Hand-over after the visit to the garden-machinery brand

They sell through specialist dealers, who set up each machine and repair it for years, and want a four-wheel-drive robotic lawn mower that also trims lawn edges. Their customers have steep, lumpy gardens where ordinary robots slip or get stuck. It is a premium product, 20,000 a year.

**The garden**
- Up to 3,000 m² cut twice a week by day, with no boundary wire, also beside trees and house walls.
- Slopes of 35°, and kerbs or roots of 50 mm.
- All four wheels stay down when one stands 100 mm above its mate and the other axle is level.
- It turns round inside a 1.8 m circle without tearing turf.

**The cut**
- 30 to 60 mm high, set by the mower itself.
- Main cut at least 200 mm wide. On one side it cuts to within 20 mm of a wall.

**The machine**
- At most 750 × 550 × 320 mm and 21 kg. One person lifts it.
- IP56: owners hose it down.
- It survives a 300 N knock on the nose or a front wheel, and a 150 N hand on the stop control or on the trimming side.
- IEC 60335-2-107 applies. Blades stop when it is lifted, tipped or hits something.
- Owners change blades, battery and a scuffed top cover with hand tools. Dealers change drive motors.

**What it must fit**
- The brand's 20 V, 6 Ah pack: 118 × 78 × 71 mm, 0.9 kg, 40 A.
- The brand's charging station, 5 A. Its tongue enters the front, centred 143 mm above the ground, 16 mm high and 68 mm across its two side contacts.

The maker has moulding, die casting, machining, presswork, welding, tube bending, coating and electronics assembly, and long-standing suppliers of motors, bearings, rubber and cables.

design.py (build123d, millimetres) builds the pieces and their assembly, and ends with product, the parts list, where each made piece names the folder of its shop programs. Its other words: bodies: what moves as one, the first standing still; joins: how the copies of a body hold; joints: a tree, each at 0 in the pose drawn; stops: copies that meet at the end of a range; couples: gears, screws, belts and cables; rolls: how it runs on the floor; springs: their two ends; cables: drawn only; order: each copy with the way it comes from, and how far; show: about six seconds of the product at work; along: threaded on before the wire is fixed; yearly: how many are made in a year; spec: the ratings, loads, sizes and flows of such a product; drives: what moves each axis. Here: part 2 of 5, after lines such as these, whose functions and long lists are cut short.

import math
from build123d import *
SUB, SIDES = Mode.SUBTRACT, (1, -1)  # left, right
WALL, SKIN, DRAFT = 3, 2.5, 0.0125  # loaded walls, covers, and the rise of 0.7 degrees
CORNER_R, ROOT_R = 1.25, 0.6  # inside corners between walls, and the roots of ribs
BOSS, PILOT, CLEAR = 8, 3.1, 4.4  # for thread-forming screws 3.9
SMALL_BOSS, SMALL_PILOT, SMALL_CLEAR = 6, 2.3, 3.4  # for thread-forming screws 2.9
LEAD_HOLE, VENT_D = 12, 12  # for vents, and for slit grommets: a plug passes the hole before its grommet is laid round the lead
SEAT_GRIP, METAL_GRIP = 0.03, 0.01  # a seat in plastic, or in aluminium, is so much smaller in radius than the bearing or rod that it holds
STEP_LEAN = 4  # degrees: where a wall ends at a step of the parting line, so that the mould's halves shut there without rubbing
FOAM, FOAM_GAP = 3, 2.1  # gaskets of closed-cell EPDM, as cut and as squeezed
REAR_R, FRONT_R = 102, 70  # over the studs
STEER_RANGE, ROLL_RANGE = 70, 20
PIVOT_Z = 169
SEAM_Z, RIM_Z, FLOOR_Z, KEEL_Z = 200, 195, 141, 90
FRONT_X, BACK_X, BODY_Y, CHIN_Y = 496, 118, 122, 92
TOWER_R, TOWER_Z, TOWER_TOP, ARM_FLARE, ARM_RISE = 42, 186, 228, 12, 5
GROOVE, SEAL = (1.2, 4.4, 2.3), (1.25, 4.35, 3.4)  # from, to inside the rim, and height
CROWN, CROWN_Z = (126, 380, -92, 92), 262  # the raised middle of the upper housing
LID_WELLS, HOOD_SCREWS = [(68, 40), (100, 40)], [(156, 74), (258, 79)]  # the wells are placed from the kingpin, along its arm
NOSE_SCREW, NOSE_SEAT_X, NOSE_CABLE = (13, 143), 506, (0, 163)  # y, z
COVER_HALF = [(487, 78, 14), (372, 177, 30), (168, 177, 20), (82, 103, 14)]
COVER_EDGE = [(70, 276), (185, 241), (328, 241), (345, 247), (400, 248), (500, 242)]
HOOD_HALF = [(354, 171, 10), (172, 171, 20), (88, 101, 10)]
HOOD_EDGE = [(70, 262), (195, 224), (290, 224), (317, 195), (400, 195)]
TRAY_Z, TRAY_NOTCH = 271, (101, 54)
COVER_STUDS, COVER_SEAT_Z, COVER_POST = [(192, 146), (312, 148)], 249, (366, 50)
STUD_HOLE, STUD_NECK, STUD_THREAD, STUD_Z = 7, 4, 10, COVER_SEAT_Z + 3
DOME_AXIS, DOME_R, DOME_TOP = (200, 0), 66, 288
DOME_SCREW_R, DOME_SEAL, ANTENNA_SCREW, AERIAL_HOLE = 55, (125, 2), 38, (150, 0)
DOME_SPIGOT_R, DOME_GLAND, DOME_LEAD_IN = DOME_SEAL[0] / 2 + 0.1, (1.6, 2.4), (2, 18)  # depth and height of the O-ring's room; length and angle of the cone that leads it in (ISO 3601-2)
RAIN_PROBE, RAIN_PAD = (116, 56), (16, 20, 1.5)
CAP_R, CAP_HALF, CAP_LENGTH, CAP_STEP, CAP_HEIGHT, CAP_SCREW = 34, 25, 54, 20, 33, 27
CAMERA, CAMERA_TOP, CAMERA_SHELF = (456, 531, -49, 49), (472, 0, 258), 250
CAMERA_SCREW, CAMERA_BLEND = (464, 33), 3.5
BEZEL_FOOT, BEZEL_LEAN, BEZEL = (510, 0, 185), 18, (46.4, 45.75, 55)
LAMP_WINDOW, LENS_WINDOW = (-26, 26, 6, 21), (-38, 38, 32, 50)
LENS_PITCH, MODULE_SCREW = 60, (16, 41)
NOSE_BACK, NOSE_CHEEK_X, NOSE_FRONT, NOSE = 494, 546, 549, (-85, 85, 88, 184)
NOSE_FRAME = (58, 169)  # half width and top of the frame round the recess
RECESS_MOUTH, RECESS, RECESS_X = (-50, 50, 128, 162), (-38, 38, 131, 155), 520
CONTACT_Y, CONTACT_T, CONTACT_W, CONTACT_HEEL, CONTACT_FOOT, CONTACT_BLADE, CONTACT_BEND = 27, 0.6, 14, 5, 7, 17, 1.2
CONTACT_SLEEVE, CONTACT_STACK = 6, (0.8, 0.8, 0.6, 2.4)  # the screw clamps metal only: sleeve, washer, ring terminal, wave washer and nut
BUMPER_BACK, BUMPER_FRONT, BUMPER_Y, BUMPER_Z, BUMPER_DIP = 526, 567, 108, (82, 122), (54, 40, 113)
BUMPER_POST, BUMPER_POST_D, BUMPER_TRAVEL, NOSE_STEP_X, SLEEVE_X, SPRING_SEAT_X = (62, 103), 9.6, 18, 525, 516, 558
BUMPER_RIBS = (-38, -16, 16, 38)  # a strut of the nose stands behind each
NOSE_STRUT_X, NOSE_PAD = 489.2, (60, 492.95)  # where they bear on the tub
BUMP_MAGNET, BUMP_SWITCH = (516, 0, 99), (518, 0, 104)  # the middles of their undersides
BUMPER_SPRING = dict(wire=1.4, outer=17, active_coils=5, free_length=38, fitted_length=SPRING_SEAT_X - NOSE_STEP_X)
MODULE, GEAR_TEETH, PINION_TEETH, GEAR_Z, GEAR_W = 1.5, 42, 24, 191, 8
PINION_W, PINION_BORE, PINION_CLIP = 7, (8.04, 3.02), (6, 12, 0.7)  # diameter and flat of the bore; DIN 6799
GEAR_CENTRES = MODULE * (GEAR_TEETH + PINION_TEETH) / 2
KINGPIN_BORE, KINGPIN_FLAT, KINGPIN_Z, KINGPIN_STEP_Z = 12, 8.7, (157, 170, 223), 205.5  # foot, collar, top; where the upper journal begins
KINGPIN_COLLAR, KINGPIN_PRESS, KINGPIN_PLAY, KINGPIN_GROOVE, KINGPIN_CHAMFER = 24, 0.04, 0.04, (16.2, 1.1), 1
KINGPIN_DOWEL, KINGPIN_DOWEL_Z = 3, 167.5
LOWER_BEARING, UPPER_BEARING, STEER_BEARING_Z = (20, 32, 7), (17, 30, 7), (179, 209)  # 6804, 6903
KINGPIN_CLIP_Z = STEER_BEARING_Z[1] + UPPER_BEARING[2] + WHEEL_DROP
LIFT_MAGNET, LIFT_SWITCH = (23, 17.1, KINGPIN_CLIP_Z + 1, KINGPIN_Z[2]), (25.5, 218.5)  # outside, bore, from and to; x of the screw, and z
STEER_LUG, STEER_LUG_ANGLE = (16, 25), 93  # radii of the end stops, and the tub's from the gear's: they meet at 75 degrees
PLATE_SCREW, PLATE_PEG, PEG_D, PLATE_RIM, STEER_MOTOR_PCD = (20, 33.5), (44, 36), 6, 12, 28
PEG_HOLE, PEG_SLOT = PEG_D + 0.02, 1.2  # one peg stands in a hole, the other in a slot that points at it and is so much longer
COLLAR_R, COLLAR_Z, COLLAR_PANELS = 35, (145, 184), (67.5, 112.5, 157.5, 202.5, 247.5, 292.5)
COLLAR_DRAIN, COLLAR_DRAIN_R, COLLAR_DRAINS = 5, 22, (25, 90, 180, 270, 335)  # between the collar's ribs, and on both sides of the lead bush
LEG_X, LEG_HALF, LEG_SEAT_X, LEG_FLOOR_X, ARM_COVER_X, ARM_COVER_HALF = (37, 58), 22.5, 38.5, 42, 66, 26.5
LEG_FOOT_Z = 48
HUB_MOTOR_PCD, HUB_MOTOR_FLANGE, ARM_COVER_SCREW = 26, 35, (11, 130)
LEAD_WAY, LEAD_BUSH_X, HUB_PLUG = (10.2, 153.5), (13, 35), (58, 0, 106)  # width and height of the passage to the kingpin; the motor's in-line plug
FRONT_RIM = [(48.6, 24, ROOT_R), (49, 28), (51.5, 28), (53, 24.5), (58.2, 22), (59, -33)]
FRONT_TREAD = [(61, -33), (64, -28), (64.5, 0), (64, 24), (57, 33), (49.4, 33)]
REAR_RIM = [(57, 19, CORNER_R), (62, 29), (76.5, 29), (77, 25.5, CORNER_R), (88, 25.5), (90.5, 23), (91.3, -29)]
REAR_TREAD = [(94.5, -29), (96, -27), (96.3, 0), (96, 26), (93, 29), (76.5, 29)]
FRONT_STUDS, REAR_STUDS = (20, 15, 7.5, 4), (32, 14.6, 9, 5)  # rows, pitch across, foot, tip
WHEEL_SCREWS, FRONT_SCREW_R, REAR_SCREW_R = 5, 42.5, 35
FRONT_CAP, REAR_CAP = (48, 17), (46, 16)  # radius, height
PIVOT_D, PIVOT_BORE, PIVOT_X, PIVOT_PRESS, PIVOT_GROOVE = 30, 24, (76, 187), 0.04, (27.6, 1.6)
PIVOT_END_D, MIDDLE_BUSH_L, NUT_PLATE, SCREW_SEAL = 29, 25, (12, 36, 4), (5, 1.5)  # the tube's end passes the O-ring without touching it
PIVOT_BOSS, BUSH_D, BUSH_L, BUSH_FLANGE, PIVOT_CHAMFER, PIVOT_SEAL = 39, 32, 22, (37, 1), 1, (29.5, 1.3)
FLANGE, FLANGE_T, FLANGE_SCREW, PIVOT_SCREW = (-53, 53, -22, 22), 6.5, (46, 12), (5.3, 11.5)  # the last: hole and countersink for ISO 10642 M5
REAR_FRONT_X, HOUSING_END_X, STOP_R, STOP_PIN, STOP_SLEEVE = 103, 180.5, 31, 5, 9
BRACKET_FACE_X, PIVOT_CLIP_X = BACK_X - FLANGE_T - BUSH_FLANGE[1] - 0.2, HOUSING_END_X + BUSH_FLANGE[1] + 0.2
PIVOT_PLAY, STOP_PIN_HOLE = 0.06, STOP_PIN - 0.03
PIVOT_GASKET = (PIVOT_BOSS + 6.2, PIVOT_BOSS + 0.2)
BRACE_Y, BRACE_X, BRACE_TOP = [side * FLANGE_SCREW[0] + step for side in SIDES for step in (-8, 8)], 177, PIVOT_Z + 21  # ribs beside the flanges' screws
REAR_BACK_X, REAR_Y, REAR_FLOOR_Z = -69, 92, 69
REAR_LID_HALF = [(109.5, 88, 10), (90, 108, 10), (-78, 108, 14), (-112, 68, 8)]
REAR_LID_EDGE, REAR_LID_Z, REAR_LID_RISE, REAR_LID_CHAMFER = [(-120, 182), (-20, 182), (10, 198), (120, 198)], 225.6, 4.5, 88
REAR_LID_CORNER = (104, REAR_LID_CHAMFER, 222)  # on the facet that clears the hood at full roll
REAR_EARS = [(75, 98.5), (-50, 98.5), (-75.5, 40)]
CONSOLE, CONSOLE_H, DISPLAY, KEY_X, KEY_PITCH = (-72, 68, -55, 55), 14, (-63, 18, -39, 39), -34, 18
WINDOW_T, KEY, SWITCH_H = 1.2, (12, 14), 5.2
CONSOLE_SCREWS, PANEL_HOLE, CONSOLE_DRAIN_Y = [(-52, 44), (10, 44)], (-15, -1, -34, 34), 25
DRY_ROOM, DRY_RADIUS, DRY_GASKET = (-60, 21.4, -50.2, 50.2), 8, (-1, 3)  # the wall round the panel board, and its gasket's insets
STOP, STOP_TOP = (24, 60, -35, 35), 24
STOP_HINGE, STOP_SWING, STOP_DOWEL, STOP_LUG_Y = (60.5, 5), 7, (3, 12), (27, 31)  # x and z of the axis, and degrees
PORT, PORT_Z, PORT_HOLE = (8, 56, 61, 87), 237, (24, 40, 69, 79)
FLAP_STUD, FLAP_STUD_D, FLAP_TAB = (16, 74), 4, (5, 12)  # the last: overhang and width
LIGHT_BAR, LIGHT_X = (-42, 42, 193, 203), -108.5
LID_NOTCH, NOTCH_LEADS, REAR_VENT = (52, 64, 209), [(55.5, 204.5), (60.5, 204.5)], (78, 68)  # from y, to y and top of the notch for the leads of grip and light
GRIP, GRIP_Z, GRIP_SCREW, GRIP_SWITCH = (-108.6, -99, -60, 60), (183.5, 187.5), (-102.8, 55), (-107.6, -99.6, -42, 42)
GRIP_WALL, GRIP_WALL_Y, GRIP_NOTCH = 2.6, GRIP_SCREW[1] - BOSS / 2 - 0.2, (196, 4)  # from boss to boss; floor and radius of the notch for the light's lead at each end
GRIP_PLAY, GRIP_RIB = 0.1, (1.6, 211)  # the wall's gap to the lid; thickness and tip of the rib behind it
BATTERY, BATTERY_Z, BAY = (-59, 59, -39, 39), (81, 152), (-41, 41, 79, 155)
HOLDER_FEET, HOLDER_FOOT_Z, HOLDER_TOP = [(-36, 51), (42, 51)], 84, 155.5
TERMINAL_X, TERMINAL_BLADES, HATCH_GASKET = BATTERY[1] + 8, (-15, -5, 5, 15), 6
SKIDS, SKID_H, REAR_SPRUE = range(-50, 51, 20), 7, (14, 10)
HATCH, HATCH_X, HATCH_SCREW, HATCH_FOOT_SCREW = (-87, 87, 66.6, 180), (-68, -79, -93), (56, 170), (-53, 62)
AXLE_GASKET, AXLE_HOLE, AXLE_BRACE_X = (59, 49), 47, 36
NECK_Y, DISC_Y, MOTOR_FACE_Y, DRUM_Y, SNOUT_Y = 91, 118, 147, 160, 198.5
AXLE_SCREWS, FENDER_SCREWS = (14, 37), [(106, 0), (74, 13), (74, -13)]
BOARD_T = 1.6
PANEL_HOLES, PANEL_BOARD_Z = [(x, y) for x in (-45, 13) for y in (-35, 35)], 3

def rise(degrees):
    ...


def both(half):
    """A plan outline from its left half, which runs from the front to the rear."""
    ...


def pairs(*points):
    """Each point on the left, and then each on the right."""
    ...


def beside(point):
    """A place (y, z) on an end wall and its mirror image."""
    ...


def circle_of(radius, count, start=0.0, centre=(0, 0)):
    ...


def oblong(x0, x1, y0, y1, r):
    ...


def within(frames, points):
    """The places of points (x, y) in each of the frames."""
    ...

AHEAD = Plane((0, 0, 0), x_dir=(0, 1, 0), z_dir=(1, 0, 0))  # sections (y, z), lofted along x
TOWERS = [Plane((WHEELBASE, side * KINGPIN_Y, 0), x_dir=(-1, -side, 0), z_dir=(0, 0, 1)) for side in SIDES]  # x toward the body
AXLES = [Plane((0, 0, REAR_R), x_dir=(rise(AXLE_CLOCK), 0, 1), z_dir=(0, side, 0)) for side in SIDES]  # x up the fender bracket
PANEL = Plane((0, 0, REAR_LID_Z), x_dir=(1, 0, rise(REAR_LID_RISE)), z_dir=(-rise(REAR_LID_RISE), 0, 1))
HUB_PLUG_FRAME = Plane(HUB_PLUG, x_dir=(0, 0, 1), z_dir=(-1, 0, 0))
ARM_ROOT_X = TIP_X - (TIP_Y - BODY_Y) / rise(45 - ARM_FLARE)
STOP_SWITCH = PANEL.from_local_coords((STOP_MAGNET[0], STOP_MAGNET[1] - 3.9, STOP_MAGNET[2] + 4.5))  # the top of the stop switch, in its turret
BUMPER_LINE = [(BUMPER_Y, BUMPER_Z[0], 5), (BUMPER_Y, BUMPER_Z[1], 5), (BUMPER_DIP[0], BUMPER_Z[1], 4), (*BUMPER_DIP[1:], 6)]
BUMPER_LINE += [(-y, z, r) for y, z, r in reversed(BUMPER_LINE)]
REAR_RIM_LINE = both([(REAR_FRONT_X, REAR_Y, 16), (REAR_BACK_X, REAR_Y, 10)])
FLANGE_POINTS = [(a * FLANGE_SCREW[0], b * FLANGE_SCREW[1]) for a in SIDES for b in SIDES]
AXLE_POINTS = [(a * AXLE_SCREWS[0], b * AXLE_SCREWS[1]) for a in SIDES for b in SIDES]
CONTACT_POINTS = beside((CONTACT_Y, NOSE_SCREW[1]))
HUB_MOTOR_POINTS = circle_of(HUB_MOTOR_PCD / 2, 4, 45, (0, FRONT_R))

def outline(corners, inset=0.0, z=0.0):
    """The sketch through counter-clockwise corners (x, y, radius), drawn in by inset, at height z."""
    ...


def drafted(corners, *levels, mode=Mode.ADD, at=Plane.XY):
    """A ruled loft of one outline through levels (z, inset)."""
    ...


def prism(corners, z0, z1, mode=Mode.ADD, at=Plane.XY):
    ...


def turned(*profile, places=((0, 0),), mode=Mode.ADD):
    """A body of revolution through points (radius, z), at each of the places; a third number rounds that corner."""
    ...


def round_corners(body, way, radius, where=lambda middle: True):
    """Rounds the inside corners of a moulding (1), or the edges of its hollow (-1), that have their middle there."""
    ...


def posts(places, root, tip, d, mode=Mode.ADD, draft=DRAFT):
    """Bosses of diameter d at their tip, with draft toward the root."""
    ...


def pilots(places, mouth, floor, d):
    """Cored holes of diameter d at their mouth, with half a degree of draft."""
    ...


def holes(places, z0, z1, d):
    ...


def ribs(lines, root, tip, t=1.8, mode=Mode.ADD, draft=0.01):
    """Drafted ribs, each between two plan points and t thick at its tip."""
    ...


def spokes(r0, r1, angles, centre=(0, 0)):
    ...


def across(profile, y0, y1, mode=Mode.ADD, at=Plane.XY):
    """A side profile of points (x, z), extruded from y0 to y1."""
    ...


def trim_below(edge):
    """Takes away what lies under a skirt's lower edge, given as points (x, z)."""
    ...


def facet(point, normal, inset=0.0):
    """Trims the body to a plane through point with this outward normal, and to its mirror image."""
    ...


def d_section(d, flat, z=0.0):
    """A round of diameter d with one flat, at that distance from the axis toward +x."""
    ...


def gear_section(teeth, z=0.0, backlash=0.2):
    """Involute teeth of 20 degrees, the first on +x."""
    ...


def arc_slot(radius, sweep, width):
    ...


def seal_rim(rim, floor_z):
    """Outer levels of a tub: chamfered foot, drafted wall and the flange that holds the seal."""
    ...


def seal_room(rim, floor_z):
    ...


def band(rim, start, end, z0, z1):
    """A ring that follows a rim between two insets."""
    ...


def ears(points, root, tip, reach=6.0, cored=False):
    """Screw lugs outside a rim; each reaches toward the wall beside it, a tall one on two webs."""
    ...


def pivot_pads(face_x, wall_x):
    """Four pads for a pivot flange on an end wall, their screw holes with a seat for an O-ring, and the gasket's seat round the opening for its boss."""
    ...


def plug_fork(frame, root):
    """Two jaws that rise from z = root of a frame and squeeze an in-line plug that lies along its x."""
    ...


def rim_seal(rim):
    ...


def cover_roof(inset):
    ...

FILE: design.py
def make_top_cover():
    """The faceted white cover, with its bay for the dome and scallops for the tower caps; it plugs onto the hood with four ball studs."""
    bay = oblong(0, DOME_AXIS[0] + DOME_R + 3, -DOME_R - 3, DOME_R + 3, DOME_R + 2.5)
    with BuildPart() as room:
        drafted(both(COVER_HALF), (239, SKIN - 0.2), (290, 12 + SKIN))
        cover_roof(SKIN)
        drafted(bay, (TRAY_Z + 0.3, -2), (290, -2.6), mode=SUB)
        posts(pairs(*COVER_STUDS), 290, STUD_Z, BOSS - 0.2, SUB)
        posts(pairs(COVER_POST), 290, CROWN_Z, 4, SUB)
    with BuildPart() as cover:
        drafted(both(COVER_HALF), (240, 0), (290, 12))
        cover_roof(0)
        add(room.part, mode=SUB)
        trim_below(COVER_EDGE)
        drafted(bay, (240, 0.6), (290, 0), mode=SUB)
        drafted(oblong(CAMERA[0] - 1.5, 600, CAMERA[2] - 1.5, CAMERA[3] + 1.5, 6), (230, 0), (290, -0.8), mode=SUB)
        for tower in TOWERS:
            drafted(oblong(-30, CAP_LENGTH + CAP_HALF + 0.5, -CAP_HALF - 1.5, CAP_HALF + 1.5, CAP_HALF + 1), (230, 0), (290, -0.8), mode=SUB, at=tower)
        round_corners(cover, 1, ROOT_R, lambda p: p.X < CAMERA[0])
        pilots(pairs(*COVER_STUDS), STUD_Z, STUD_Z + 11.5, PILOT)
    return cover.part


def hood_form(inset):
    drafted(both(HOOD_HALF), (194 - inset, inset - 0.3), (243, inset + 0.4), (TRAY_Z - inset, inset + 7))
    cover_roof(SKIN + 0.5 + inset)
    drafted(oblong(0, TRAY_NOTCH[0], -TRAY_NOTCH[1], TRAY_NOTCH[1], 4), (185, -inset + 0.4), (280, -inset - 1), mode=SUB)


def make_hood():
    """The grey frame under the white cover: tray behind the dome with the rain sensor's pad, the band that hides the lid's screws, and a cheek beside each arm."""
    (x, y), (length, width, height) = RAIN_PROBE, RAIN_PAD
    pad = oblong(x - length / 2, x + length / 2, y - width / 2, y + width / 2, 3)
    with BuildPart() as room:
        hood_form(SKIN)
        round_corners(room, -1, CORNER_R, lambda p: p.Z > RIM_Z)
        drafted(pad, (TRAY_Z - SKIN - 1, 1.6), (TRAY_Z - SKIN + height, 1.8))
        posts(pairs(*HOOD_SCREWS), 280, CROWN_Z, 13.5, SUB)
        posts(pairs(*COVER_STUDS), 280, COVER_SEAT_Z - SKIN, 17, SUB)
        round_corners(room, -1, ROOT_R, lambda p: p.Z > RIM_Z)
    with BuildPart() as hood:
        hood_form(0)
        drafted(pad, (TRAY_Z - 1, -0.3), (TRAY_Z + height, 0))
        add(room.part, mode=SUB)
        trim_below(HOOD_EDGE)
        flank = lambda x: BODY_Y + 3.2 + (x - ARM_ROOT_X) * rise(45 - ARM_FLARE)
        drafted(both([(420, flank(420), 1), (ARM_ROOT_X, flank(ARM_ROOT_X), 10), (273, 88, 20)]), (185, -1.1), (280, 95 * rise(STEP_LEAN) - 1.1), mode=SUB)
        posts([DOME_AXIS], 280, 255, 2 * DOME_R + 1, SUB)
        posts(pairs(*HOOD_SCREWS), 280, CROWN_Z + SKIN, 8.5, SUB)
        posts(pairs(*COVER_STUDS), 280, COVER_SEAT_Z, 12, SUB)
        holes(pairs(*HOOD_SCREWS), CROWN_Z - 1, CROWN_Z + 3, CLEAR)
        holes(pairs(*COVER_STUDS), COVER_SEAT_Z - 3, COVER_SEAT_Z + 1, STUD_HOLE)
        holes([(x, y + 3 * side) for side in SIDES], TRAY_Z - 3, TRAY_Z + 3, 3.2)
    return hood.part


def dome_form(inset):
    r, top = DOME_R - 1.1 * inset, DOME_TOP - CROWN_Z - inset
    with BuildSketch(Plane.XZ) as section:
        with BuildLine():
            Polyline((4, top), (0, top), (0, -bool(inset)), (r, -bool(inset)), (r - 0.3, top - 8), (r - 2.5, top - 5.5))
            TangentArc((4, top), (r - 2.5, top - 5.5), tangent=(1, 0))
        make_face()
    revolve(section.sketch, Axis.Z)


def make_antenna_dome():
    """Its mouth is a cone with a rounded throat, which squeezes the greased O-ring as the screws draw it down."""
    screws, (lead, angle), (depth, height) = circle_of(DOME_SCREW_R, 3), DOME_LEAD_IN, DOME_GLAND
    seat = DOME_SPIGOT_R + depth
    with BuildPart() as room:
        dome_form(SKIN)
        round_corners(room, -1, CORNER_R, lambda p: p.Z > 0)
        posts(screws, 30, 0, SMALL_BOSS, SUB)
    with BuildPart() as dome:
        dome_form(0)
        add(room.part, mode=SUB)
        pilots(screws, 0, 13, SMALL_PILOT)
        turned((DOME_SPIGOT_R, 0), (seat + lead * rise(angle), 0), (seat, lead, 2), (seat, lead + height), (DOME_SPIGOT_R, lead + height), mode=SUB)
    return dome.part


def camera_form(inset):
    drafted(oblong(*CAMERA, 3.8), (BEZEL_FOOT[2] - inset, inset), (265, inset + 0.9))
    facet(CAMERA_TOP, (0.23, 0, 1), inset)
    facet((CAMERA_TOP[0], CAMERA[3] - 0.8 - CAMERA_BLEND, CAMERA_TOP[2]), (0.23, 1, 1), inset)
    across([(440, CAMERA_SHELF - inset), (CAMERA_TOP[0] - 1.5 + inset, CAMERA_SHELF - inset), (CAMERA_TOP[0] + 2 + inset, 270), (440, 270)], -60, 60, SUB)


def make_camera_hood():
    """Roof, visor and cheeks of the camera head; ribs and two screws at its back."""
    with BuildPart() as room:
        camera_form(SKIN)
        round_corners(room, -1, ROOT_R, lambda p: p.Z > BEZEL_FOOT[2])
    with BuildPart() as gussets:
        ribs([((CAMERA[0] + 2, y), (CAMERA_TOP[0] + 1, y)) for y in (-43, -21, 0, 21, 43)], CAMERA_SHELF - 1, 260, 3)
        facet((CAMERA_TOP[0], 0, CAMERA_TOP[2] - 0.5), (-0.52, 0, 1))
        facet(CAMERA_TOP, (0.23, 0, 1), 0.3)
    with BuildPart() as hood:
        camera_form(0)
        add(room.part, mode=SUB)
        add(gussets.part)
        across([(440, 240), (FRONT_X + 0.6, 240), (FRONT_X + 3.8, 180), (440, 180)], -60, 60, SUB)  # the cheeks' back edges lean 3 degrees
        foot, visor = BEZEL_FOOT[0] + 1, CAMERA[1] - SKIN - 1.1  # the visor's underside runs back past its wall
        across([(foot - 5 * rise(BEZEL_LEAN), 180), (540, 180), (540, 238), (visor, 238)], -60, 60, SUB)
        holes(pairs(CAMERA_SCREW), CAMERA_SHELF - 3, CAMERA_SHELF + 1, SMALL_CLEAR)
    return hood.part


def make_camera_bezel():
    """The face of the camera head; z points forward, the front face is z = 0."""
    with BuildPart() as bezel:
        drafted([(BEZEL[0], 0, 1), (BEZEL[1], BEZEL[2], 1), (-BEZEL[1], BEZEL[2], 1), (-BEZEL[0], 0, 1)], (0, 0), (-SKIN, 0.05))
        posts(beside(MODULE_SCREW), -1, -9, SMALL_BOSS)
        prism(oblong(*LAMP_WINDOW, 2), 1, -3, SUB)
        prism(oblong(*LENS_WINDOW, 4), 1, -1.1, SUB)
        holes(beside((LENS_PITCH / 2, MODULE_SCREW[1])), 0, -3, 13)
        pilots(beside(MODULE_SCREW), -9, -2.2, SMALL_PILOT)
    return bezel.part


def make_lamp_lens():
    with BuildPart() as lens:
        drafted(oblong(*LAMP_WINDOW, 2), (-SKIN, 0.05), (0.3, 0.1))
        drafted(oblong(*LAMP_WINDOW, 2), (-SKIN, -2), (-SKIN - 1.2, -1.95))
    return lens.part


def nose_form(inset):
    half, top = NOSE_FRAME
    drafted(oblong(*NOSE, 8), (NOSE_BACK - bool(inset), inset), (NOSE_CHEEK_X - inset, inset + 0.8), at=AHEAD)
    facet((NOSE_CHEEK_X, 0, 156), (28, 0, 25), inset)
    facet((NOSE_CHEEK_X, 76, 0), (1, 1.1, 0), inset)
    frame = [(RECESS_X - inset / 3, NOSE[3] - 1.5, 0), (NOSE_FRONT - inset, top + inset / 2.5, 0.5)]
    loft([AHEAD * outline(oblong(-half, half, BUMPER_POST[1], z, 4), inset * 1.1 + step, x) for x, z, step in frame], ruled=True)
    drafted(BUMPER_LINE, (NOSE_STEP_X - inset, -2 - inset), (NOSE_FRONT + 1, -2.4 - inset), mode=SUB, at=AHEAD)
    sections = [(RECESS, RECESS_X - inset, 0.3), (RECESS, 537 - inset / 2, 0), (RECESS_MOUTH, NOSE_FRONT + 1, 0)]
    loft([AHEAD * outline(oblong(*shape, 3), step - inset, x) for shape, x, step in sections], ruled=True, mode=SUB)


def make_nose():
    """Brow, framed charging recess, and the bumper's guides, which are oblong so that it can slew; four struts and two pads pass a knock on to the tub."""
    screws, post, shelf = within([AHEAD], beside(NOSE_SCREW)), BUMPER_POST_D / 2, BUMP_SWITCH[2] + 3
    guides = [oblong(y - post - 1.4, y + post + 1.4, z - post - 0.4, z + post + 0.4, post) for y, z in beside(BUMPER_POST)]
    with BuildPart() as room:
        nose_form(SKIN)
        round_corners(room, -1, ROOT_R, lambda p: p.X > NOSE_BACK)
        posts(screws, RECESS_X, NOSE_SEAT_X, 13, SUB)
        for guide in guides:
            drafted(guide, (NOSE_STEP_X, -2.5), (SLEEVE_X, -2.4), mode=SUB, at=AHEAD)
        drafted(oblong(-10, 10, shelf, shelf + 1.8, 0.5), (NOSE_STEP_X, -0.05), (BUMP_SWITCH[0] - 4.5, 0.06), mode=SUB, at=AHEAD)
    with BuildPart() as nose:
        nose_form(0)
        add(room.part, mode=SUB)
        for y in BUMPER_RIBS:
            drafted(oblong(y - 0.8, y + 0.8, NOSE[2] + 1.8, BUMPER_DIP[2], 0.5), (NOSE_STEP_X - 1, -0.35), (NOSE_STRUT_X, 0), at=AHEAD)
        round_corners(nose, 1, ROOT_R, lambda p: NOSE_BACK + 1 < p.X < NOSE_CHEEK_X - 1)
        for y, _ in beside(BUMPER_POST):
            drafted(oblong(y - 0.8, y + 0.8, NOSE[2] + 1.8, BUMPER_Z[1] + 3, 0.5), (NOSE_STEP_X - 1, -0.1), (SLEEVE_X + 0.5, 0), at=AHEAD)
        for side in SIDES:
            pad, contact = side * NOSE_PAD[0], side * CONTACT_Y
            drafted(oblong(pad - 6, pad + 6, NOSE[3] - 2.3, NOSE[3] - 0.2, 0.5), (NOSE_BACK + 0.5, 0), (NOSE_PAD[1], 0.05), at=AHEAD)
            for z in (NOSE_SCREW[1] + way * (CONTACT_W / 2 + 0.9) for way in SIDES):  # these keep the contact from turning
                drafted(oblong(contact - 5, contact + 7, z - 0.7, z + 0.7, 0.5), (RECESS_X - 0.5, 0), (RECESS_X + 1.5, 0.1), at=AHEAD)
        posts(screws, RECESS_X + 1, NOSE_SEAT_X + SKIN, 8.2, SUB)
        holes(screws, NOSE_SEAT_X - 1, NOSE_SEAT_X + 3, CLEAR)
        for guide in guides:
            drafted(guide, (NOSE_STEP_X + 1, -0.1), (SLEEVE_X - 1, 0), mode=SUB, at=AHEAD)
        prism(oblong(-9, 9, BUMP_MAGNET[2] - 3.5, BUMP_MAGNET[2] + 4.5, 1.5), NOSE_STEP_X - 3, NOSE_STEP_X + 1, SUB, AHEAD)
        holes(within([AHEAD], CONTACT_POINTS), RECESS_X - 3, RECESS_X + 1, CONTACT_SLEEVE + 0.1)
    return nose.part


def make_charging_contact():
    """A foot with its screw hole, and the blade that the station's tongue wipes."""
    t, r = CONTACT_T, CONTACT_BEND
    with BuildPart() as contact:
        with BuildSketch(Plane.XZ) as section:
            Polygon((-CONTACT_HEEL, 0), (CONTACT_FOOT + t, 0), (CONTACT_FOOT + t, CONTACT_BLADE), (CONTACT_FOOT, CONTACT_BLADE), (CONTACT_FOOT, t), (-CONTACT_HEEL, t), align=None)
            fillet(section.vertices().sort_by_distance((CONTACT_FOOT + t, 0))[0], r + t)
            fillet(section.vertices().sort_by_distance((CONTACT_FOOT, t))[0], r)
        extrude(amount=CONTACT_W / 2, both=True)
        holes([(0, 0)], -1, 1, 3.2)
    return contact.part


def bumper_form(inset):
    drafted(BUMPER_LINE, (BUMPER_BACK - bool(inset), inset), (BUMPER_FRONT - inset, inset + 0.7), at=AHEAD)
    facet((BUMPER_FRONT, 58, 0), (1, 0.16, 0), inset)
    facet((561, 92, 0), (1, 0.55, 0), inset)
    facet((548, 107, 0), (1, 1.6, 0), inset)
    facet((BUMPER_FRONT, 0, BUMPER_Z[0] + 8), (1, 0, -0.5), inset)

def make_bumper():
    """Slides on two posts; the tongue in its middle holds the magnet under the switch for as long as nothing is met."""
    guides, notch_x, (magnet_x, _, seat) = within([AHEAD], beside(BUMPER_POST)), NOSE_STEP_X + BUMPER_TRAVEL, BUMP_MAGNET
    with BuildPart() as room:
        bumper_form(SKIN)
        round_corners(room, -1, CORNER_R, lambda p: p.X > BUMPER_BACK)
        for y, z in beside(BUMPER_POST):  # each spring sits on a ring, where two ribs cross
            drafted(oblong(*sorted((math.copysign(BUMPER_RIBS[-1], y), math.copysign(BUMPER_Y, y))), z - 0.9, z + 0.9, 0.5), (BUMPER_FRONT, -0.1), (SPRING_SEAT_X, 0), mode=SUB, at=AHEAD)
            drafted(oblong(y - 0.9, y + 0.9, *BUMPER_Z, 0.5), (BUMPER_FRONT, -0.1), (SPRING_SEAT_X, 0), mode=SUB, at=AHEAD)
        seat_r = BUMPER_SPRING["outer"] / 2
        turned((seat_r - 1.6, BUMPER_FRONT), (seat_r + 0.3, BUMPER_FRONT), (seat_r + 0.2, SPRING_SEAT_X), (seat_r - 1.5, SPRING_SEAT_X), places=guides, mode=SUB)
        for y in BUMPER_RIBS:  # they bear on the nose at the end of the travel
            drafted(oblong(y - 0.7, y + 0.7, *BUMPER_Z, 0.5), (BUMPER_FRONT, -0.25), (notch_x - 1, 0), mode=SUB, at=AHEAD)
        drafted(oblong(BUMPER_RIBS[0], BUMPER_RIBS[-1], seat - 1.1, seat + 0.5, 0.5), (BUMPER_FRONT, -0.25), (notch_x - 1, 0), mode=SUB, at=AHEAD)
        round_corners(room, -1, ROOT_R, lambda p: p.X > BUMPER_BACK and not 0 < abs(p.Y) - BUMPER_RIBS[-1] < 1)
    with BuildPart() as bumper:
        bumper_form(0)
        add(room.part, mode=SUB)
        drafted(oblong(NOSE[0] - 2, NOSE[1] + 2, 60, 140, 3), (BUMPER_BACK - 0.01, -1), (notch_x, 0), mode=SUB, at=AHEAD)
        posts(guides, BUMPER_FRONT - 2, SLEEVE_X, BUMPER_POST_D, draft=0.009)
        pilots(guides, SLEEVE_X, BUMPER_FRONT - 3.5, 3.9)  # for thread-forming screws 4.8
        drafted(oblong(-5.5, 5.5, seat - 1.5, seat + 0.9, 0.5), (BUMPER_FRONT - 1.5, -0.47), (magnet_x - 3, 0), at=AHEAD)
        drafted(oblong(-3.1, 3.1, seat, seat + 5, 0.3), (magnet_x + 3.05, 0.03), (magnet_x - 4, -0.04), mode=SUB, at=AHEAD)
    return bumper.part


# ================================================================ Steering and front wheels


def make_steering_plate(machined=True):
    """Closes the tower's arm into a box. It sits on two pegs of the tub, and carries the upper bearing, the steering motor and the lift switch."""
    shape = both([(110.5, 50.5, 8), (63, 50.5, 20), (12, 39.5, 8), (-23, 16, 20)])
    top, seat, bearing, (switch_x, switch_z) = SEAM_Z + WALL, UPPER_BEARING[1] / 2 - METAL_GRIP, STEER_BEARING_Z[1], LIFT_SWITCH
    with BuildPart() as plate:
        drafted(shape, (SEAM_Z, 0), (top + PLATE_RIM, 0.35))
        drafted(shape, (top, 3), (top + PLATE_RIM + 1, 2.3), mode=SUB)
        posts([(0, 0)], SEAM_Z + 1, bearing + UPPER_BEARING[2], 2 * seat + 4.6, draft=0.025)
        posts([(switch_x, 0)], SEAM_Z + 1, switch_z, SMALL_BOSS, draft=0.025)
        ribs([((seat, 0), (switch_x, 0)), *(((12, side * 10), (36, side * 42.3)) for side in SIDES)], SEAM_Z + 1, top + 8, draft=0.05)
        turned((0, SEAM_Z - 1), (13.1, SEAM_Z - 1), (13.6, bearing), (seat - 0.7, bearing), (seat - 0.25, bearing + 6.25), (seat + 1, bearing + 7.5), (0, bearing + 7.5), mode=SUB)
        if machined:
            holes([(0, 0)], bearing, bearing + UPPER_BEARING[2], 2 * seat)
            hole, slot = pairs(PLATE_PEG)
            holes([hole], SEAM_Z - 1, top + 1, PEG_HOLE)
            with BuildSketch(Plane.XY.offset(SEAM_Z)), Locations(slot):
                SlotCenterToCenter(PEG_SLOT, PEG_HOLE, rotation=90)
            extrude(amount=WALL, mode=SUB)
            holes([(switch_x, 0)], switch_z - 6.5, switch_z, 3)  # tapped M3
            holes([(switch_x, 0)], switch_z - 9, switch_z, 2.5)
        holes([(GEAR_CENTRES, 0)], SEAM_Z - 1, top + 1, 16.1)
        holes(pairs(PLATE_SCREW, *LID_WELLS), SEAM_Z - 1, top + 1, CLEAR)
        turned((0, SEAM_Z), (3.4, SEAM_Z), (1.6, SEAM_Z + 1.8), (1.6, top + 1), (0, top + 1), places=circle_of(STEER_MOTOR_PCD / 2, 4, 45, (GEAR_CENTRES, 0)), mode=SUB)
    return plate.part


def make_kingpin():
    """Hollow for the wheel motor's lead. Its knurled foot is pressed into the arm and clocked by a dowel; it slides in both bearings, and with its flat in the gear."""
    (foot, collar, top), bore, shoulder, groove = KINGPIN_Z, KINGPIN_BORE / 2, STEER_BEARING_Z[0], KINGPIN_CLIP_Z
    press, r, neck = (KINGPIN_COLLAR + KINGPIN_PRESS) / 2, (LOWER_BEARING[0] - KINGPIN_PLAY) / 2, (UPPER_BEARING[0] - KINGPIN_PLAY) / 2
    with BuildPart() as pin:
        turned((bore, top - KINGPIN_CHAMFER), (bore, foot + KINGPIN_CHAMFER), (bore + KINGPIN_CHAMFER, foot), (press - 0.6, foot), (press, foot + 1), (press, collar),
               (KINGPIN_COLLAR / 2, collar + 1), (KINGPIN_COLLAR / 2, shoulder - 1), (KINGPIN_COLLAR / 2 - 0.5, shoulder), (r, shoulder), (r, KINGPIN_STEP_Z - 0.6), (r - 0.6, KINGPIN_STEP_Z), (neck, KINGPIN_STEP_Z),
               (neck, groove), (KINGPIN_GROOVE[0] / 2, groove), (KINGPIN_GROOVE[0] / 2, groove + KINGPIN_GROOVE[1]), (neck, groove + KINGPIN_GROOVE[1]), (neck, top - 0.6), (neck - 0.6, top), (bore + KINGPIN_CHAMFER, top))
        with Locations((KINGPIN_FLAT, 0, GEAR_Z - 2)):
            Box(5, 20, 40, align=(Align.MIN, Align.CENTER, Align.MIN), mode=SUB)
        holes([Pos(0, 0, KINGPIN_DOWEL_Z) * Rot(0, 90, 0)], 0, KINGPIN_COLLAR, KINGPIN_DOWEL - 0.02)
    return pin.part


def make_steering_gear():
    """Its hub is the spacer between the two inner rings. The lug under it keeps a hand from wringing off the lead; the controller finds straight ahead midway between its stops."""
    low, high, rim = STEER_BEARING_Z[0] + LOWER_BEARING[2], STEER_BEARING_Z[1], MODULE * GEAR_TEETH / 2 - 4.5
    bore, lip = LOWER_BEARING[0], KINGPIN_STEP_Z + 0.5
    with BuildPart() as gear:
        extrude(gear_section(GEAR_TEETH, GEAR_Z), GEAR_W, dir=(0, 0, 1))
        for face, way in ((GEAR_Z, 1), (GEAR_Z + GEAR_W, -1)):
            turned((0, face), (rim, face), (rim - 0.5, face + 2.5 * way), (0, face + 2.5 * way), mode=SUB)
        turned((0, low), (11.8, low), (12.3, GEAR_Z + GEAR_W / 2), (11.9, lip + 1), (10.5, high), (0, high))
        ribs(spokes(*STEER_LUG, [0]), GEAR_Z + 3, GEAR_Z - 1.5, 5)
        posts([(0, 0)], low, GEAR_Z, bore + 0.4, SUB)
        loft([d_section(bore + 2 * play, KINGPIN_FLAT + play, z) for z, play in ((GEAR_Z, 0.17), (lip, 0.03))], ruled=True, mode=SUB)
        posts([(0, 0)], lip, high, UPPER_BEARING[0] + 0.3, SUB)
    return gear.part


def make_steering_pinion():
    with BuildPart() as pinion:
        extrude(gear_section(PINION_TEETH), PINION_W, dir=(0, 0, 1))
        extrude(d_section(*PINION_BORE), PINION_W, dir=(0, 0, 1), mode=SUB)
    return pinion.part


def arm_channel(reach=1):
    """The hollow of the leg with its screw holes, and the cable's passage to the kingpin."""
    low, (web, back), (way, way_z) = COLLAR_Z[0], LEG_X, LEAD_WAY
    with BuildPart() as channel:
        pocket = [(10, 52, 3), (18.3, 62, 6), (18.9, 171, 3), (-18.9, 171, 3), (-18.3, 62, 6), (-10, 52, 3)]
        drafted(pocket, (LEG_FLOOR_X, 0.7), (back + 0.5, 0), (back + reach, 0), at=AHEAD)
        drafted(oblong(-18, 18, low + WALL, 170.5, 3), (24, 1), (LEG_FLOOR_X + 0.5, 0.3), at=AHEAD)
        holes([(0, 0)], low, COLLAR_Z[1], 2 * COLLAR_R - 5)  # the collar's wall stands on
        drafted(oblong(-way / 2, way / 2, way_z - way / 2, way_z + way / 2, way / 2 - 0.5), (2, 0.4), (LEG_FLOOR_X + 0.5, -0.33), at=AHEAD)
        for points, d in (([(0, FRONT_R)], 12.1), (HUB_MOTOR_POINTS, 4.3), (beside(ARM_COVER_SCREW), SMALL_CLEAR)):
            posts(within([AHEAD], points), LEG_FLOOR_X + 1, web - 1, d, draft=0.05)
    return channel.part


def motor_seat(reach=3):
    """The sunk seat of the hub motor's flange, square to the kingpin."""
    with BuildPart() as seat:
        posts(within([AHEAD], [(0, FRONT_R)]), LEG_SEAT_X - reach, LEG_SEAT_X, HUB_MOTOR_FLANGE + 0.4, draft=0.05)
    return seat.part


def make_wheel_arm(side_cores=True, machined=True):
    """Ribbed collar, which drains through its floor, hub for the kingpin, and the channel leg that carries the hub motor; x points inboard."""
    (low, high), (web, back) = COLLAR_Z, LEG_X
    with BuildPart() as leg:
        drafted(oblong(20, back, -LEG_HALF, LEG_HALF, 2), (low, 0), (179, 0.7))
        drafted(oblong(web, back, -LEG_HALF, LEG_HALF, 2), (LEG_FOOT_Z, 1.1), (low, 0))
        across([(back + 1, 152), (back - 6, 165), (web + 3, 175), (web - 4, 180), (back + 1, 180)], -30, 30, SUB)
        for side in SIDES:
            across([(side * 10, 47), (side * 30, 47), (side * 30, 70)], web - 1, back + 1, SUB, Plane((0, 0, 0), x_dir=(0, -1, 0), z_dir=(0, 0, 1)))
    with BuildPart() as arm:
        turned((0, low), (COLLAR_R, low), (COLLAR_R - 0.8, high), (0, high))
        for angle in COLLAR_PANELS:
            drafted(oblong(COLLAR_R - 3, COLLAR_R + 5, -8, 8, 1), (low + 4, 0.6), (high + 1, -0.2), mode=SUB, at=Plane(Rot(0, 0, angle)))
        add(leg.part)
        turned((0, low + WALL), (28.2, low + WALL), (29.4, high + 1), (0, high + 1), mode=SUB)
        posts([(0, 0)], low + 1, KINGPIN_Z[1], KINGPIN_COLLAR + 7, draft=0.03)
        ribs(spokes(14, 30, (40, 135, 225, 320)), low + 1, KINGPIN_Z[1] - 3, 3, draft=0.035)
        posts([circle_of(COLLAR_DRAIN_R, 1, angle)[0] for angle in COLLAR_DRAINS], low + WALL, low, COLLAR_DRAIN, SUB, 0.1)
        posts([(0, 0)], KINGPIN_Z[1] + 1, low + WALL, 17, SUB, 0.06)
        posts([(0, 0)], KINGPIN_Z[1] + 1, KINGPIN_Z[0], KINGPIN_COLLAR - 1.8, SUB, 0.045)
        ribs(spokes(8, 19, [180]), KINGPIN_Z[1] + 1, KINGPIN_DOWEL_Z - 2, KINGPIN_DOWEL - 0.1, SUB, 0.05)  # slot of the kingpin's dowel
        if side_cores:
            add([arm_channel(), motor_seat()], mode=SUB)
        if machined:
            r = KINGPIN_COLLAR / 2
            turned((0, KINGPIN_Z[0]), (r, KINGPIN_Z[0]), (r, KINGPIN_Z[1] - 0.5), (r + 0.5, KINGPIN_Z[1]), (0, KINGPIN_Z[1]), mode=SUB)
    return arm.part


def arm_cover_form(inset):
    half, x = ARM_COVER_HALF, ARM_COVER_X - inset
    drafted([(half, 43, 22), (half, 182.5, 4), (-half, 182.5, 4), (-half, 43, 22)], (LEG_X[0] - bool(inset), inset), (x - 2, inset + 0.5), (x, inset + 2.2), at=AHEAD)
    with BuildSketch(Plane.XZ) as side:
        with BuildLine():
            Polyline((30, 182 - inset), (30, 30), (x + 1, 30), (x + 1, 146))
            RadiusArc((x + 1, 146), (30, 182 - inset), -(37.1 - inset))
        make_face()
    extrude(side.sketch, 30, both=True, mode=Mode.INTERSECT)


def make_arm_cover():
    """Closes the cable way of the leg, and holds the hub motor's in-line plug."""
    screws = within([AHEAD], beside(ARM_COVER_SCREW))
    with BuildPart() as room:
        arm_cover_form(SKIN)
        round_corners(room, -1, CORNER_R, lambda p: p.X > LEG_X[0])
        posts(screws, ARM_COVER_X, LEG_FLOOR_X, SMALL_BOSS, SUB)
    with BuildPart() as cover:
        arm_cover_form(0)
        add(room.part, mode=SUB)
        plug_fork(HUB_PLUG_FRAME, HUB_PLUG[0] + 1 - ARM_COVER_X)
        pilots(screws, LEG_FLOOR_X, ARM_COVER_X - 3, SMALL_PILOT)
    return cover.part


def tyre(rim, tread, radius, studs):
    """A tread moulded over the rim, with rows of four and of three square studs."""
    rows, pitch, foot, tip = studs
    root = tread[1][0] - 1
    with BuildPart() as stud:
        loft([Plane.YZ.offset(r) * Face.make_rect(side, side) for r, side in ((root, foot), (radius, tip))], ruled=True)
    with BuildPart() as part:
        turned(*rim, *tread)
        with Locations(*(Rot(0, 0, 360 * row / rows) * Pos(0, 0, (k - (3 - row % 2) / 2) * pitch - 1) for row in range(rows) for k in range(4 - row % 2))):
            add(stud.part)
    return part.part


def make_front_tyre():
    return tyre(FRONT_RIM[1:], FRONT_TREAD, FRONT_R, FRONT_STUDS)


def make_rear_tyre():
    return tyre(REAR_RIM[2:], REAR_TREAD[:-1], REAR_R, REAR_STUDS)


def make_front_rim():
    """A cup that slips over the hub motor and is centred on it by ribs."""
    with BuildPart() as rim:
        turned((14, 21), (14.1, 24), *FRONT_RIM, (56.2, -33), (55.4, 21, CORNER_R))
        ribs(spokes(48.6, 56.5, range(18, 360, 36)), 22, -20)
        round_corners(rim, 1, ROOT_R)
        holes(circle_of(FRONT_SCREW_R, WHEEL_SCREWS), 20, 25, CLEAR)
    return rim.part


def hub_cap(size, screw_r, clearance):
    """A shallow dome with a notch for each of the wheel's screws."""
    (r, h), notch = size, clearance + 0.6

    def form(inset):
        turned((0, -bool(inset)), (r - inset, -bool(inset)), (r - 0.6 - inset, h - 5 - inset / 2, inset), (r - 4 - inset / 2, h - 1.5 - inset), (r - 14, h - inset), (0, h - inset))
        for k in range(WHEEL_SCREWS):
            drafted(oblong(screw_r - notch, r + 12 if screw_r + notch > r - 3 else screw_r + notch + 1, -notch, notch, notch - 0.3), (SKIN - inset * 1.8, -inset), (h + 1, -inset - 0.5), mode=SUB, at=Plane(Rot(0, 0, 72 * k)))

    with BuildPart() as room:
        form(2)
    with BuildPart() as cap:
        form(0)
        add(room.part, mode=SUB)
        holes(circle_of(screw_r, WHEEL_SCREWS), -1, 3, clearance)
    return cap.part


def make_front_cap():
    with BuildPart() as cap:
        add(hub_cap(FRONT_CAP, FRONT_SCREW_R, CLEAR))
        round_corners(cap, 1, ROOT_R, lambda p: p.Z < FRONT_CAP[1] - 4)
        round_corners(cap, 1, ROOT_R)
    return cap.part


def make_rear_cap():
    with BuildPart() as cap:
        add(hub_cap(REAR_CAP, REAR_SCREW_R, 5.4))
        round_corners(cap, 1, ROOT_R, lambda p: not SKIN + 1 < p.Z < REAR_CAP[1] - 4)
    return cap.part


# ================================================================ Pivot: z runs along the mower, as x does


def pivot_flange(z0, z1, end):
    """A flange from z0 to z1, and a boss from z1 to end."""
    drafted(oblong(*FLANGE, 7), (z0, 0), (z1, 0.3))
    posts([(0, 0)], z0, end, PIVOT_BOSS - 2 * abs(end - z1) * DRAFT)


def pivot_bore(d, mouth, end, machined):
    way = math.copysign(1, end - mouth)
    if machined:
        turned((0, mouth), (d / 2 + 0.5, mouth), (d / 2, mouth + way / 2), (d / 2, end), (0, end), mode=SUB)
        hole, sink = (size / 2 for size in PIVOT_SCREW)
        turned((0, mouth), (sink, mouth), (hole, mouth + way * (sink - hole)), (hole, mouth + way * 10), (0, mouth + way * 10), places=FLANGE_POINTS, mode=SUB)
    else:
        pilots([(0, 0)], mouth, end, d - 0.7)


def make_pivot_housing(machined=True):
    """Bolted to the front tub; holds three bushes, and the O-ring between the first two. The two slots limit the roll."""
    face = BACK_X - FLANGE_T
    sweep = 2 * ROLL_RANGE
    with BuildPart() as housing:
        pivot_flange(face, BACK_X, HOUSING_END_X)
        pivot_bore(BUSH_D, face, HOUSING_END_X, machined)
        for turn in (0, 180):
            ends = [Pos(0, 0, z) * Rot(0, 0, turn) * arc_slot(STOP_R, sweep, width) for z, width in ((face, STOP_SLEEVE + 0.6), (BACK_X, STOP_SLEEVE))]
            loft(ends, ruled=True, mode=SUB)
    return housing.part


def make_pivot_bracket(machined=True):
    """Bolted to the rear tub; the pivot tube and two stop pins are pressed into it."""
    with BuildPart() as bracket:
        pivot_flange(BRACKET_FACE_X, REAR_FRONT_X, PIVOT_X[0])
        pivot_bore(PIVOT_D, BRACKET_FACE_X, PIVOT_X[0], machined)
        turned((0, PIVOT_X[0]), (PIVOT_D / 2 + 0.6, PIVOT_X[0]), (PIVOT_D / 2 - 1, PIVOT_X[0] + 3), (0, PIVOT_X[0] + 3), mode=SUB)  # a cast cone leads the tube in
        if machined:
            holes(circle_of(STOP_R, 2), REAR_FRONT_X, BRACKET_FACE_X, STOP_PIN_HOLE)
    return bracket.part


def make_pivot_tube():
    """Pressed into the bracket from behind, so that the knurl follows the plain land that seals. The harness runs through it, and a long cone leads it into the O-ring."""
    (start, end), r, bore, neck = PIVOT_X, (PIVOT_D - PIVOT_PLAY) / 2, PIVOT_BORE / 2, PIVOT_END_D / 2
    press, groove = (PIVOT_D + PIVOT_PRESS) / 2, PIVOT_CLIP_X
    with BuildPart() as tube:
        turned((bore, end - PIVOT_CHAMFER), (bore, start + PIVOT_CHAMFER), (bore + PIVOT_CHAMFER, start), (press - 0.6, start), (press, start + 1), (press, BRACKET_FACE_X - 1), (r, BRACKET_FACE_X),
               (r, groove - 3), (neck, groove - 1), (neck, groove), (PIVOT_GROOVE[0] / 2, groove), (PIVOT_GROOVE[0] / 2, groove + PIVOT_GROOVE[1]), (neck, groove + PIVOT_GROOVE[1]),
               (neck, end - 1), (neck - 1, end), (bore + PIVOT_CHAMFER, end))
    return tube.part


def make_nut_plate():
    """Stands between two braces inside a tub, and takes two screws of a pivot flange."""
    with BuildPart() as plate:
        prism(centred(NUT_PLATE[:2], 2), 0, NUT_PLATE[2])
        holes(pairs((0, FLANGE_SCREW[1])), 0, NUT_PLATE[2], 5)  # tapped M5
    return plate.part


def flat_ring(outer, inner, thickness):
    with BuildPart() as ring:
        with BuildSketch():
            Circle(outer / 2)
            Circle(inner / 2, mode=SUB)
        extrude(amount=thickness)
    return ring.part


def make_pivot_gasket():
    return flat_ring(*PIVOT_GASKET, FOAM)


def make_axle_gasket():
    return flat_ring(*AXLE_GASKET, FOAM)


def make_console_gasket():
    with BuildPart() as gasket:
        add(band(oblong(*DRY_ROOM, DRY_RADIUS), *DRY_GASKET, 0, FOAM))
    return gasket.part


def make_hatch_gasket():
    with BuildPart() as gasket:
        add(band(oblong(*BAY, 4), -HATCH_GASKET, -0.5, 0, FOAM))
    return gasket.part


# ================================================================ Rear body


def make_rear_tub(side_cores=True):
    """The rear chassis: battery bay, and the braced seats of both axle housings and of the pivot bracket."""
    floor, wall_y, wall_x = REAR_FLOOR_Z + WALL, REAR_Y - 5, REAR_BACK_X + 4.5
    with BuildPart() as room:
        seal_room(REAR_RIM_LINE, REAR_FLOOR_Z)
        posts(pairs(*HOLDER_FEET, HATCH_FOOT_SCREW), REAR_FLOOR_Z, HOLDER_FOOT_Z, BOSS, SUB)
        ribs([((BATTERY[0] + 3, y), (BATTERY[1], y)) for y in (-30, -10, 10, 30)], REAR_FLOOR_Z, BATTERY_Z[0], 2, SUB)  # rails of the battery
        ribs([((REAR_FRONT_X, y), (REAR_FRONT_X - 26, y)) for y in BRACE_Y], REAR_FLOOR_Z, BRACE_TOP, 1.4, SUB, 0.009)
        ribs([((REAR_FRONT_X, y), (REAR_FRONT_X - 10, y)) for y in (FLANGE_SCREW[0], -FLANGE_SCREW[0])], REAR_FLOOR_Z, PIVOT_Z - NUT_PLATE[1] / 2, 1.4, SUB, 0.009)  # the nut plates stand on these
        ribs([((a * AXLE_BRACE_X, b * REAR_Y), (a * AXLE_BRACE_X, b * (REAR_Y - 25))) for a in SIDES for b in SIDES], REAR_FLOOR_Z, REAR_R + 55, 1.7, SUB, 0.009)
        round_corners(room, -1, ROOT_R, lambda p: p.Z < SEAM_Z and abs(abs(p.Y) - FLANGE_SCREW[0]) > 0.5)  # square where the nut plates stand
    with BuildPart() as tub:
        seal_rim(REAR_RIM_LINE, REAR_FLOOR_Z)
        ribs([((-42, y), (70, y)) for y in SKIDS], REAR_FLOOR_Z + 1, REAR_FLOOR_Z - SKID_H, 2)
        round_corners(tub, 1, ROOT_R)
        ears(pairs(*REAR_EARS), SEAM_Z, RIM_Z, 7)
        posts([REAR_SPRUE], REAR_FLOOR_Z + 1, REAR_FLOOR_Z - SKID_H, 4.6)
        add(room.part, mode=SUB)
        add(band(REAR_RIM_LINE, *GROOVE[:2], SEAM_Z - GROOVE[2], SEAM_Z + 1), mode=SUB)
        pilots(pairs(*REAR_EARS), SEAM_Z, RIM_Z, CLEAR)
        holes([REAR_VENT], REAR_FLOOR_Z - 1, floor + 1, VENT_D)
        pilots(pairs(*HOLDER_FEET), HOLDER_FOOT_Z, floor - 0.5, PILOT)
        pilots(pairs(HATCH_FOOT_SCREW), REAR_FLOOR_Z, HOLDER_FOOT_Z - 2, PILOT)
        if side_cores:
            pivot_pads(REAR_FRONT_X, REAR_FRONT_X - 3.5)
            posts(within(AXLES, AXLE_POINTS), wall_y - 1, DISC_Y, BOSS)
            for axle in AXLES:  # a web joins each pair of bosses
                for y in (AXLE_SCREWS[1], -AXLE_SCREWS[1]):
                    drafted(oblong(-AXLE_SCREWS[0], AXLE_SCREWS[0], y - 1, y + 1, 0.5), (wall_y - 1, -0.4), (DISC_Y - 1, 0), at=axle)
            round_corners(tub, 1, ROOT_R, lambda p: abs(p.Y) > wall_y and p.Z < RIM_Z - 5)
            pilots(within(AXLES, AXLE_POINTS), DISC_Y, wall_y, PILOT)
            posts(within(AXLES, [(0, 0)]), wall_y - 0.8, NECK_Y - FOAM_GAP, AXLE_GASKET[0])
            posts(within(AXLES, [(0, 0)]), REAR_Y, wall_y - 4, AXLE_HOLE, SUB)
            posts(within([AHEAD], beside(HATCH_SCREW)), wall_x, HATCH_X[1], BOSS)
            pilots(within([AHEAD], beside(HATCH_SCREW)), HATCH_X[1], wall_x, PILOT)
            drafted(oblong(*BAY, 4), (wall_x + 0.5, -HATCH_GASKET - 0.5), (HATCH_X[0] + FOAM_GAP, -HATCH_GASKET - 0.4), at=AHEAD)
            drafted(oblong(*BAY, 4), (REAR_BACK_X, -0.1), (wall_x + 4.5, 0.05), mode=SUB, at=AHEAD)
    return tub.part


def make_rear_seal():
    return rim_seal(REAR_RIM_LINE)


def rear_lid_form(inset):
    slope = rise(REAR_LID_RISE)
    drafted(both(REAR_LID_HALF), (180 - inset, inset), (245, inset + 1.2))
    facet((0, 0, REAR_LID_Z), (-slope, 0, 1), inset)
    facet((0, REAR_LID_CHAMFER, REAR_LID_Z), (-slope, 0.7, 1), inset)
    facet(REAR_LID_CORNER, (0.32, rise(ROLL_RANGE), 1), inset)
    drafted(oblong(*PORT, 6), (REAR_LID_Z - 5, inset), (PORT_Z - inset, inset + 1))


def light_window(reach=2):
    with BuildPart() as window:
        drafted(oblong(*LIGHT_BAR, 1.5), (LIGHT_X + 1.5, 0.05), (LIGHT_X - WALL - 1, -0.02), (LIGHT_X - WALL - reach, -0.02), at=AHEAD)
    return window.part


def make_rear_lid(side_cores=True):
    """The sloping lid of the rear body. Its rear skirt holds the light bar and hides the grip, whose wall a rib backs; a closed turret takes the stop switch up into the button."""
    (x, y, z), (hinge_x, hinge_z) = STOP_SWITCH, STOP_HINGE
    turret, rib_x = oblong(x - 4.05, x + 4.05, y - 1.55, y + 1.55, 0.3), GRIP[1] - GRIP_WALL - GRIP_PLAY - GRIP_RIB[0] / 2
    with BuildPart() as seal_wall:
        drafted(REAR_RIM_LINE, (SEAM_Z, 0), (240, -0.4))
        drafted(REAR_RIM_LINE, (SEAM_Z - 1, WALL), (241, WALL + 0.4), mode=SUB)
        drafted(oblong(REAR_BACK_X - 2, REAR_BACK_X + 5, *LID_NOTCH[:2], 0.5), (SEAM_Z, -0.1), (LID_NOTCH[2], 0), mode=SUB)
    with BuildPart() as room:
        rear_lid_form(WALL)
        round_corners(room, -1, CORNER_R, lambda p: p.Z > SEAM_Z)
        add(seal_wall.part, mode=SUB)
        posts(pairs(*REAR_EARS), 240, SEAM_Z, BOSS - 0.2, SUB)
        posts(pairs(GRIP_SCREW), 240, GRIP_Z[1], BOSS - 0.2, SUB)
        ribs([pairs((rib_x, GRIP_SWITCH[3]))], REAR_LID_Z, GRIP_RIB[1], GRIP_RIB[0], SUB)
    with BuildPart() as lid:
        rear_lid_form(0)
        drafted(turret, (REAR_LID_Z, -1.7), (z + 1.5, -1.5))
        for foot in (side * (STOP_LUG_Y[0] + STOP_DOWEL[1] - 2.4) for side in SIDES):  # the button's dowels lie on these
            drafted(oblong(hinge_x - 3, hinge_x + 3, foot - 1.1, foot + 1.1, 0.5), (-1, -0.5), (hinge_z - STOP_DOWEL[0] / 2 - 0.05, 0), at=PANEL)
        add(room.part, mode=SUB)
        trim_below(REAR_LID_EDGE)
        round_corners(lid, 1, ROOT_R)
        for ear, depth in zip(REAR_EARS, (19, 10, 15.5)):
            pilots(pairs(ear), SEAM_Z, SEAM_Z + depth, PILOT)
        pilots(pairs(GRIP_SCREW), GRIP_Z[1], SEAM_Z + 14, PILOT)
        on_roof = lambda points: [tuple(PANEL.from_local_coords((x, y, -WALL / 2)))[:2] for x, y in points]
        holes(on_roof(pairs(*CONSOLE_SCREWS)), SEAM_Z + 10, 240, 3.8)
        drafted(oblong(*PANEL_HOLE, 3), (SEAM_Z + 10, 0.3), (240, 0), mode=SUB)
        drafted(turret, (REAR_LID_Z - 5, -0.22), (z, 0), mode=SUB)
        prism(oblong(*PORT_HOLE, 2), PORT_Z - 4, PORT_Z + 1, SUB)
        holes([FLAP_STUD], PORT_Z - 4, PORT_Z + 1, FLAP_STUD_D)
        if side_cores:
            add(light_window(), mode=SUB)
    return lid.part

def make_grip_bar():
    """The ledge that the fingers lift by. Its wall stiffens it, keeps them off the light strip, and bears on the lid's roof and on the rib there."""
    (_, front, *_), (low, top) = GRIP, GRIP_Z
    with BuildPart() as bar:
        drafted(oblong(GRIP[0], front + 1, *GRIP[2:], 1), (low, 0), (top, 0.05))
        drafted(oblong(front - GRIP_WALL, front, -GRIP_WALL_Y, GRIP_WALL_Y, 0.6), (top, 0.05), (REAR_LID_Z, 0.45))
        split(bisect_by=PANEL.offset(-WALL - GRIP_PLAY), keep=Keep.BOTTOM)
        for side in SIDES:
            drafted(oblong(GRIP[0], front + 1, *sorted((side * GRIP_SWITCH[3], side * GRIP[3])), 0.5), (GRIP_NOTCH[0], 0), (REAR_LID_Z, -0.4), mode=SUB)
        round_corners(bar, 1, GRIP_NOTCH[1], lambda p: p.Z > top + 1)
        round_corners(bar, 1, ROOT_R)
        holes(pairs(GRIP_SCREW), low - 1, top + 1, CLEAR)
    return bar.part


def console_form(inset):
    drafted(oblong(*CONSOLE, 14), (-bool(inset), inset), (CONSOLE_H - 1.5 - inset * 0.7, inset + 1), (CONSOLE_H - inset, inset * 0.7 + 2.5))


def make_console():
    """The raised panel. A wall on a gasket keeps the board dry; rain that passes the stop button drains at the back. z = 0 is the lid's roof."""
    board, (hinge_x, hinge_z), slot = PANEL_BOARD_Z + BOARD_T, STOP_HINGE, STOP_DOWEL[0] / 2 + 0.1
    with BuildPart() as wall:
        drafted(oblong(*DRY_ROOM, DRY_RADIUS), (FOAM_GAP - 0.25, 0.15), (CONSOLE_H, 0))
        drafted(oblong(*DRY_ROOM, DRY_RADIUS), (FOAM_GAP - 0.25, 1.85), (CONSOLE_H, 2), mode=SUB)
    with BuildPart() as forks:  # the bearings of the stop button
        ribs([((hinge_x - 3.4, y), (CONSOLE[1], y)) for y in (side * (STOP_LUG_Y[1] + 1.5) for side in SIDES)], CONSOLE_H, 1, 2.2)
        across([(hinge_x - slot - 0.07, 0), (hinge_x + slot + 0.07, 0), (hinge_x + slot, hinge_z + slot - 0.05), (hinge_x - slot, hinge_z + slot - 0.05)], -40, 40, SUB)
    with BuildPart() as room:
        console_form(SKIN)
        round_corners(room, -1, CORNER_R, lambda p: p.Z > 0)
        add([wall.part, *forks.solids()], mode=SUB)
        round_corners(room, -1, ROOT_R, lambda p: p.Z > 0)
        posts(pairs(*CONSOLE_SCREWS), CONSOLE_H, 0, SMALL_BOSS, SUB)
        posts(PANEL_HOLES, CONSOLE_H, board, SMALL_BOSS, SUB)
    with BuildPart() as console:
        console_form(0)
        add(room.part, mode=SUB)
        prism(oblong(*DISPLAY, 9), CONSOLE_H - WINDOW_T, CONSOLE_H + 1, SUB)
        prism(oblong(DISPLAY[0] + 18, DISPLAY[1] - 5, -30, 30, 4), 9, CONSOLE_H, SUB)
        extrude(outline(oblong(STOP[0] - 0.6, *STOP[1:], 13), -0.3, 9), 6, dir=(0, 0, 1), mode=SUB)
        for y in (CONSOLE_DRAIN_Y, -CONSOLE_DRAIN_Y):
            drafted(oblong(CONSOLE[0] - 2, CONSOLE[0] + 4, y - 3, y + 3, 0.5), (-1, 0), (1.5, 0.2), mode=SUB)
        pilots(pairs(*CONSOLE_SCREWS), 0, CONSOLE_H - SKIN, SMALL_PILOT)
        pilots(PANEL_HOLES, board, CONSOLE_H - SKIN, SMALL_PILOT)
    return console.part


def key_outlines():
    return [oblong(KEY_X - KEY[0] / 2, KEY_X + KEY[0] / 2, y - KEY[1] / 2, y + KEY[1] / 2, 3) for y in (-KEY_PITCH, 0, KEY_PITCH)]


def make_display_window():
    """Smoked, with an opening for each key; z = 0 is its underside."""
    with BuildPart() as window:
        extrude(outline(oblong(*DISPLAY, 9), 0.1), WINDOW_T, dir=(0, 0, 1))
        for key in key_outlines():
            drafted(key, (0, -0.25), (WINDOW_T, -0.3), mode=SUB)
    return window.part


def make_keypad():
    """Three keys on a thin web, whose rim is bonded under the window; a plunger under each key reaches its switch."""
    shape, switch = oblong(KEY_X - 10, KEY_X + 10, -KEY_PITCH - 11, KEY_PITCH + 11, 4), PANEL_BOARD_Z + BOARD_T + SWITCH_H - CONSOLE_H + WINDOW_T
    with BuildPart() as pad:
        drafted(shape, (-1.4, 0), (0, 0.05))
        drafted(shape, (-0.6, 2.05), (0, 2), mode=SUB)
        for key in key_outlines():
            drafted(key, (-0.6, 0), (WINDOW_T, 0.05), (WINDOW_T + 0.6, 0.6))
        posts([(KEY_X, k * KEY_PITCH) for k in (-1, 0, 1)], -1, switch, 4)
    return pad.part
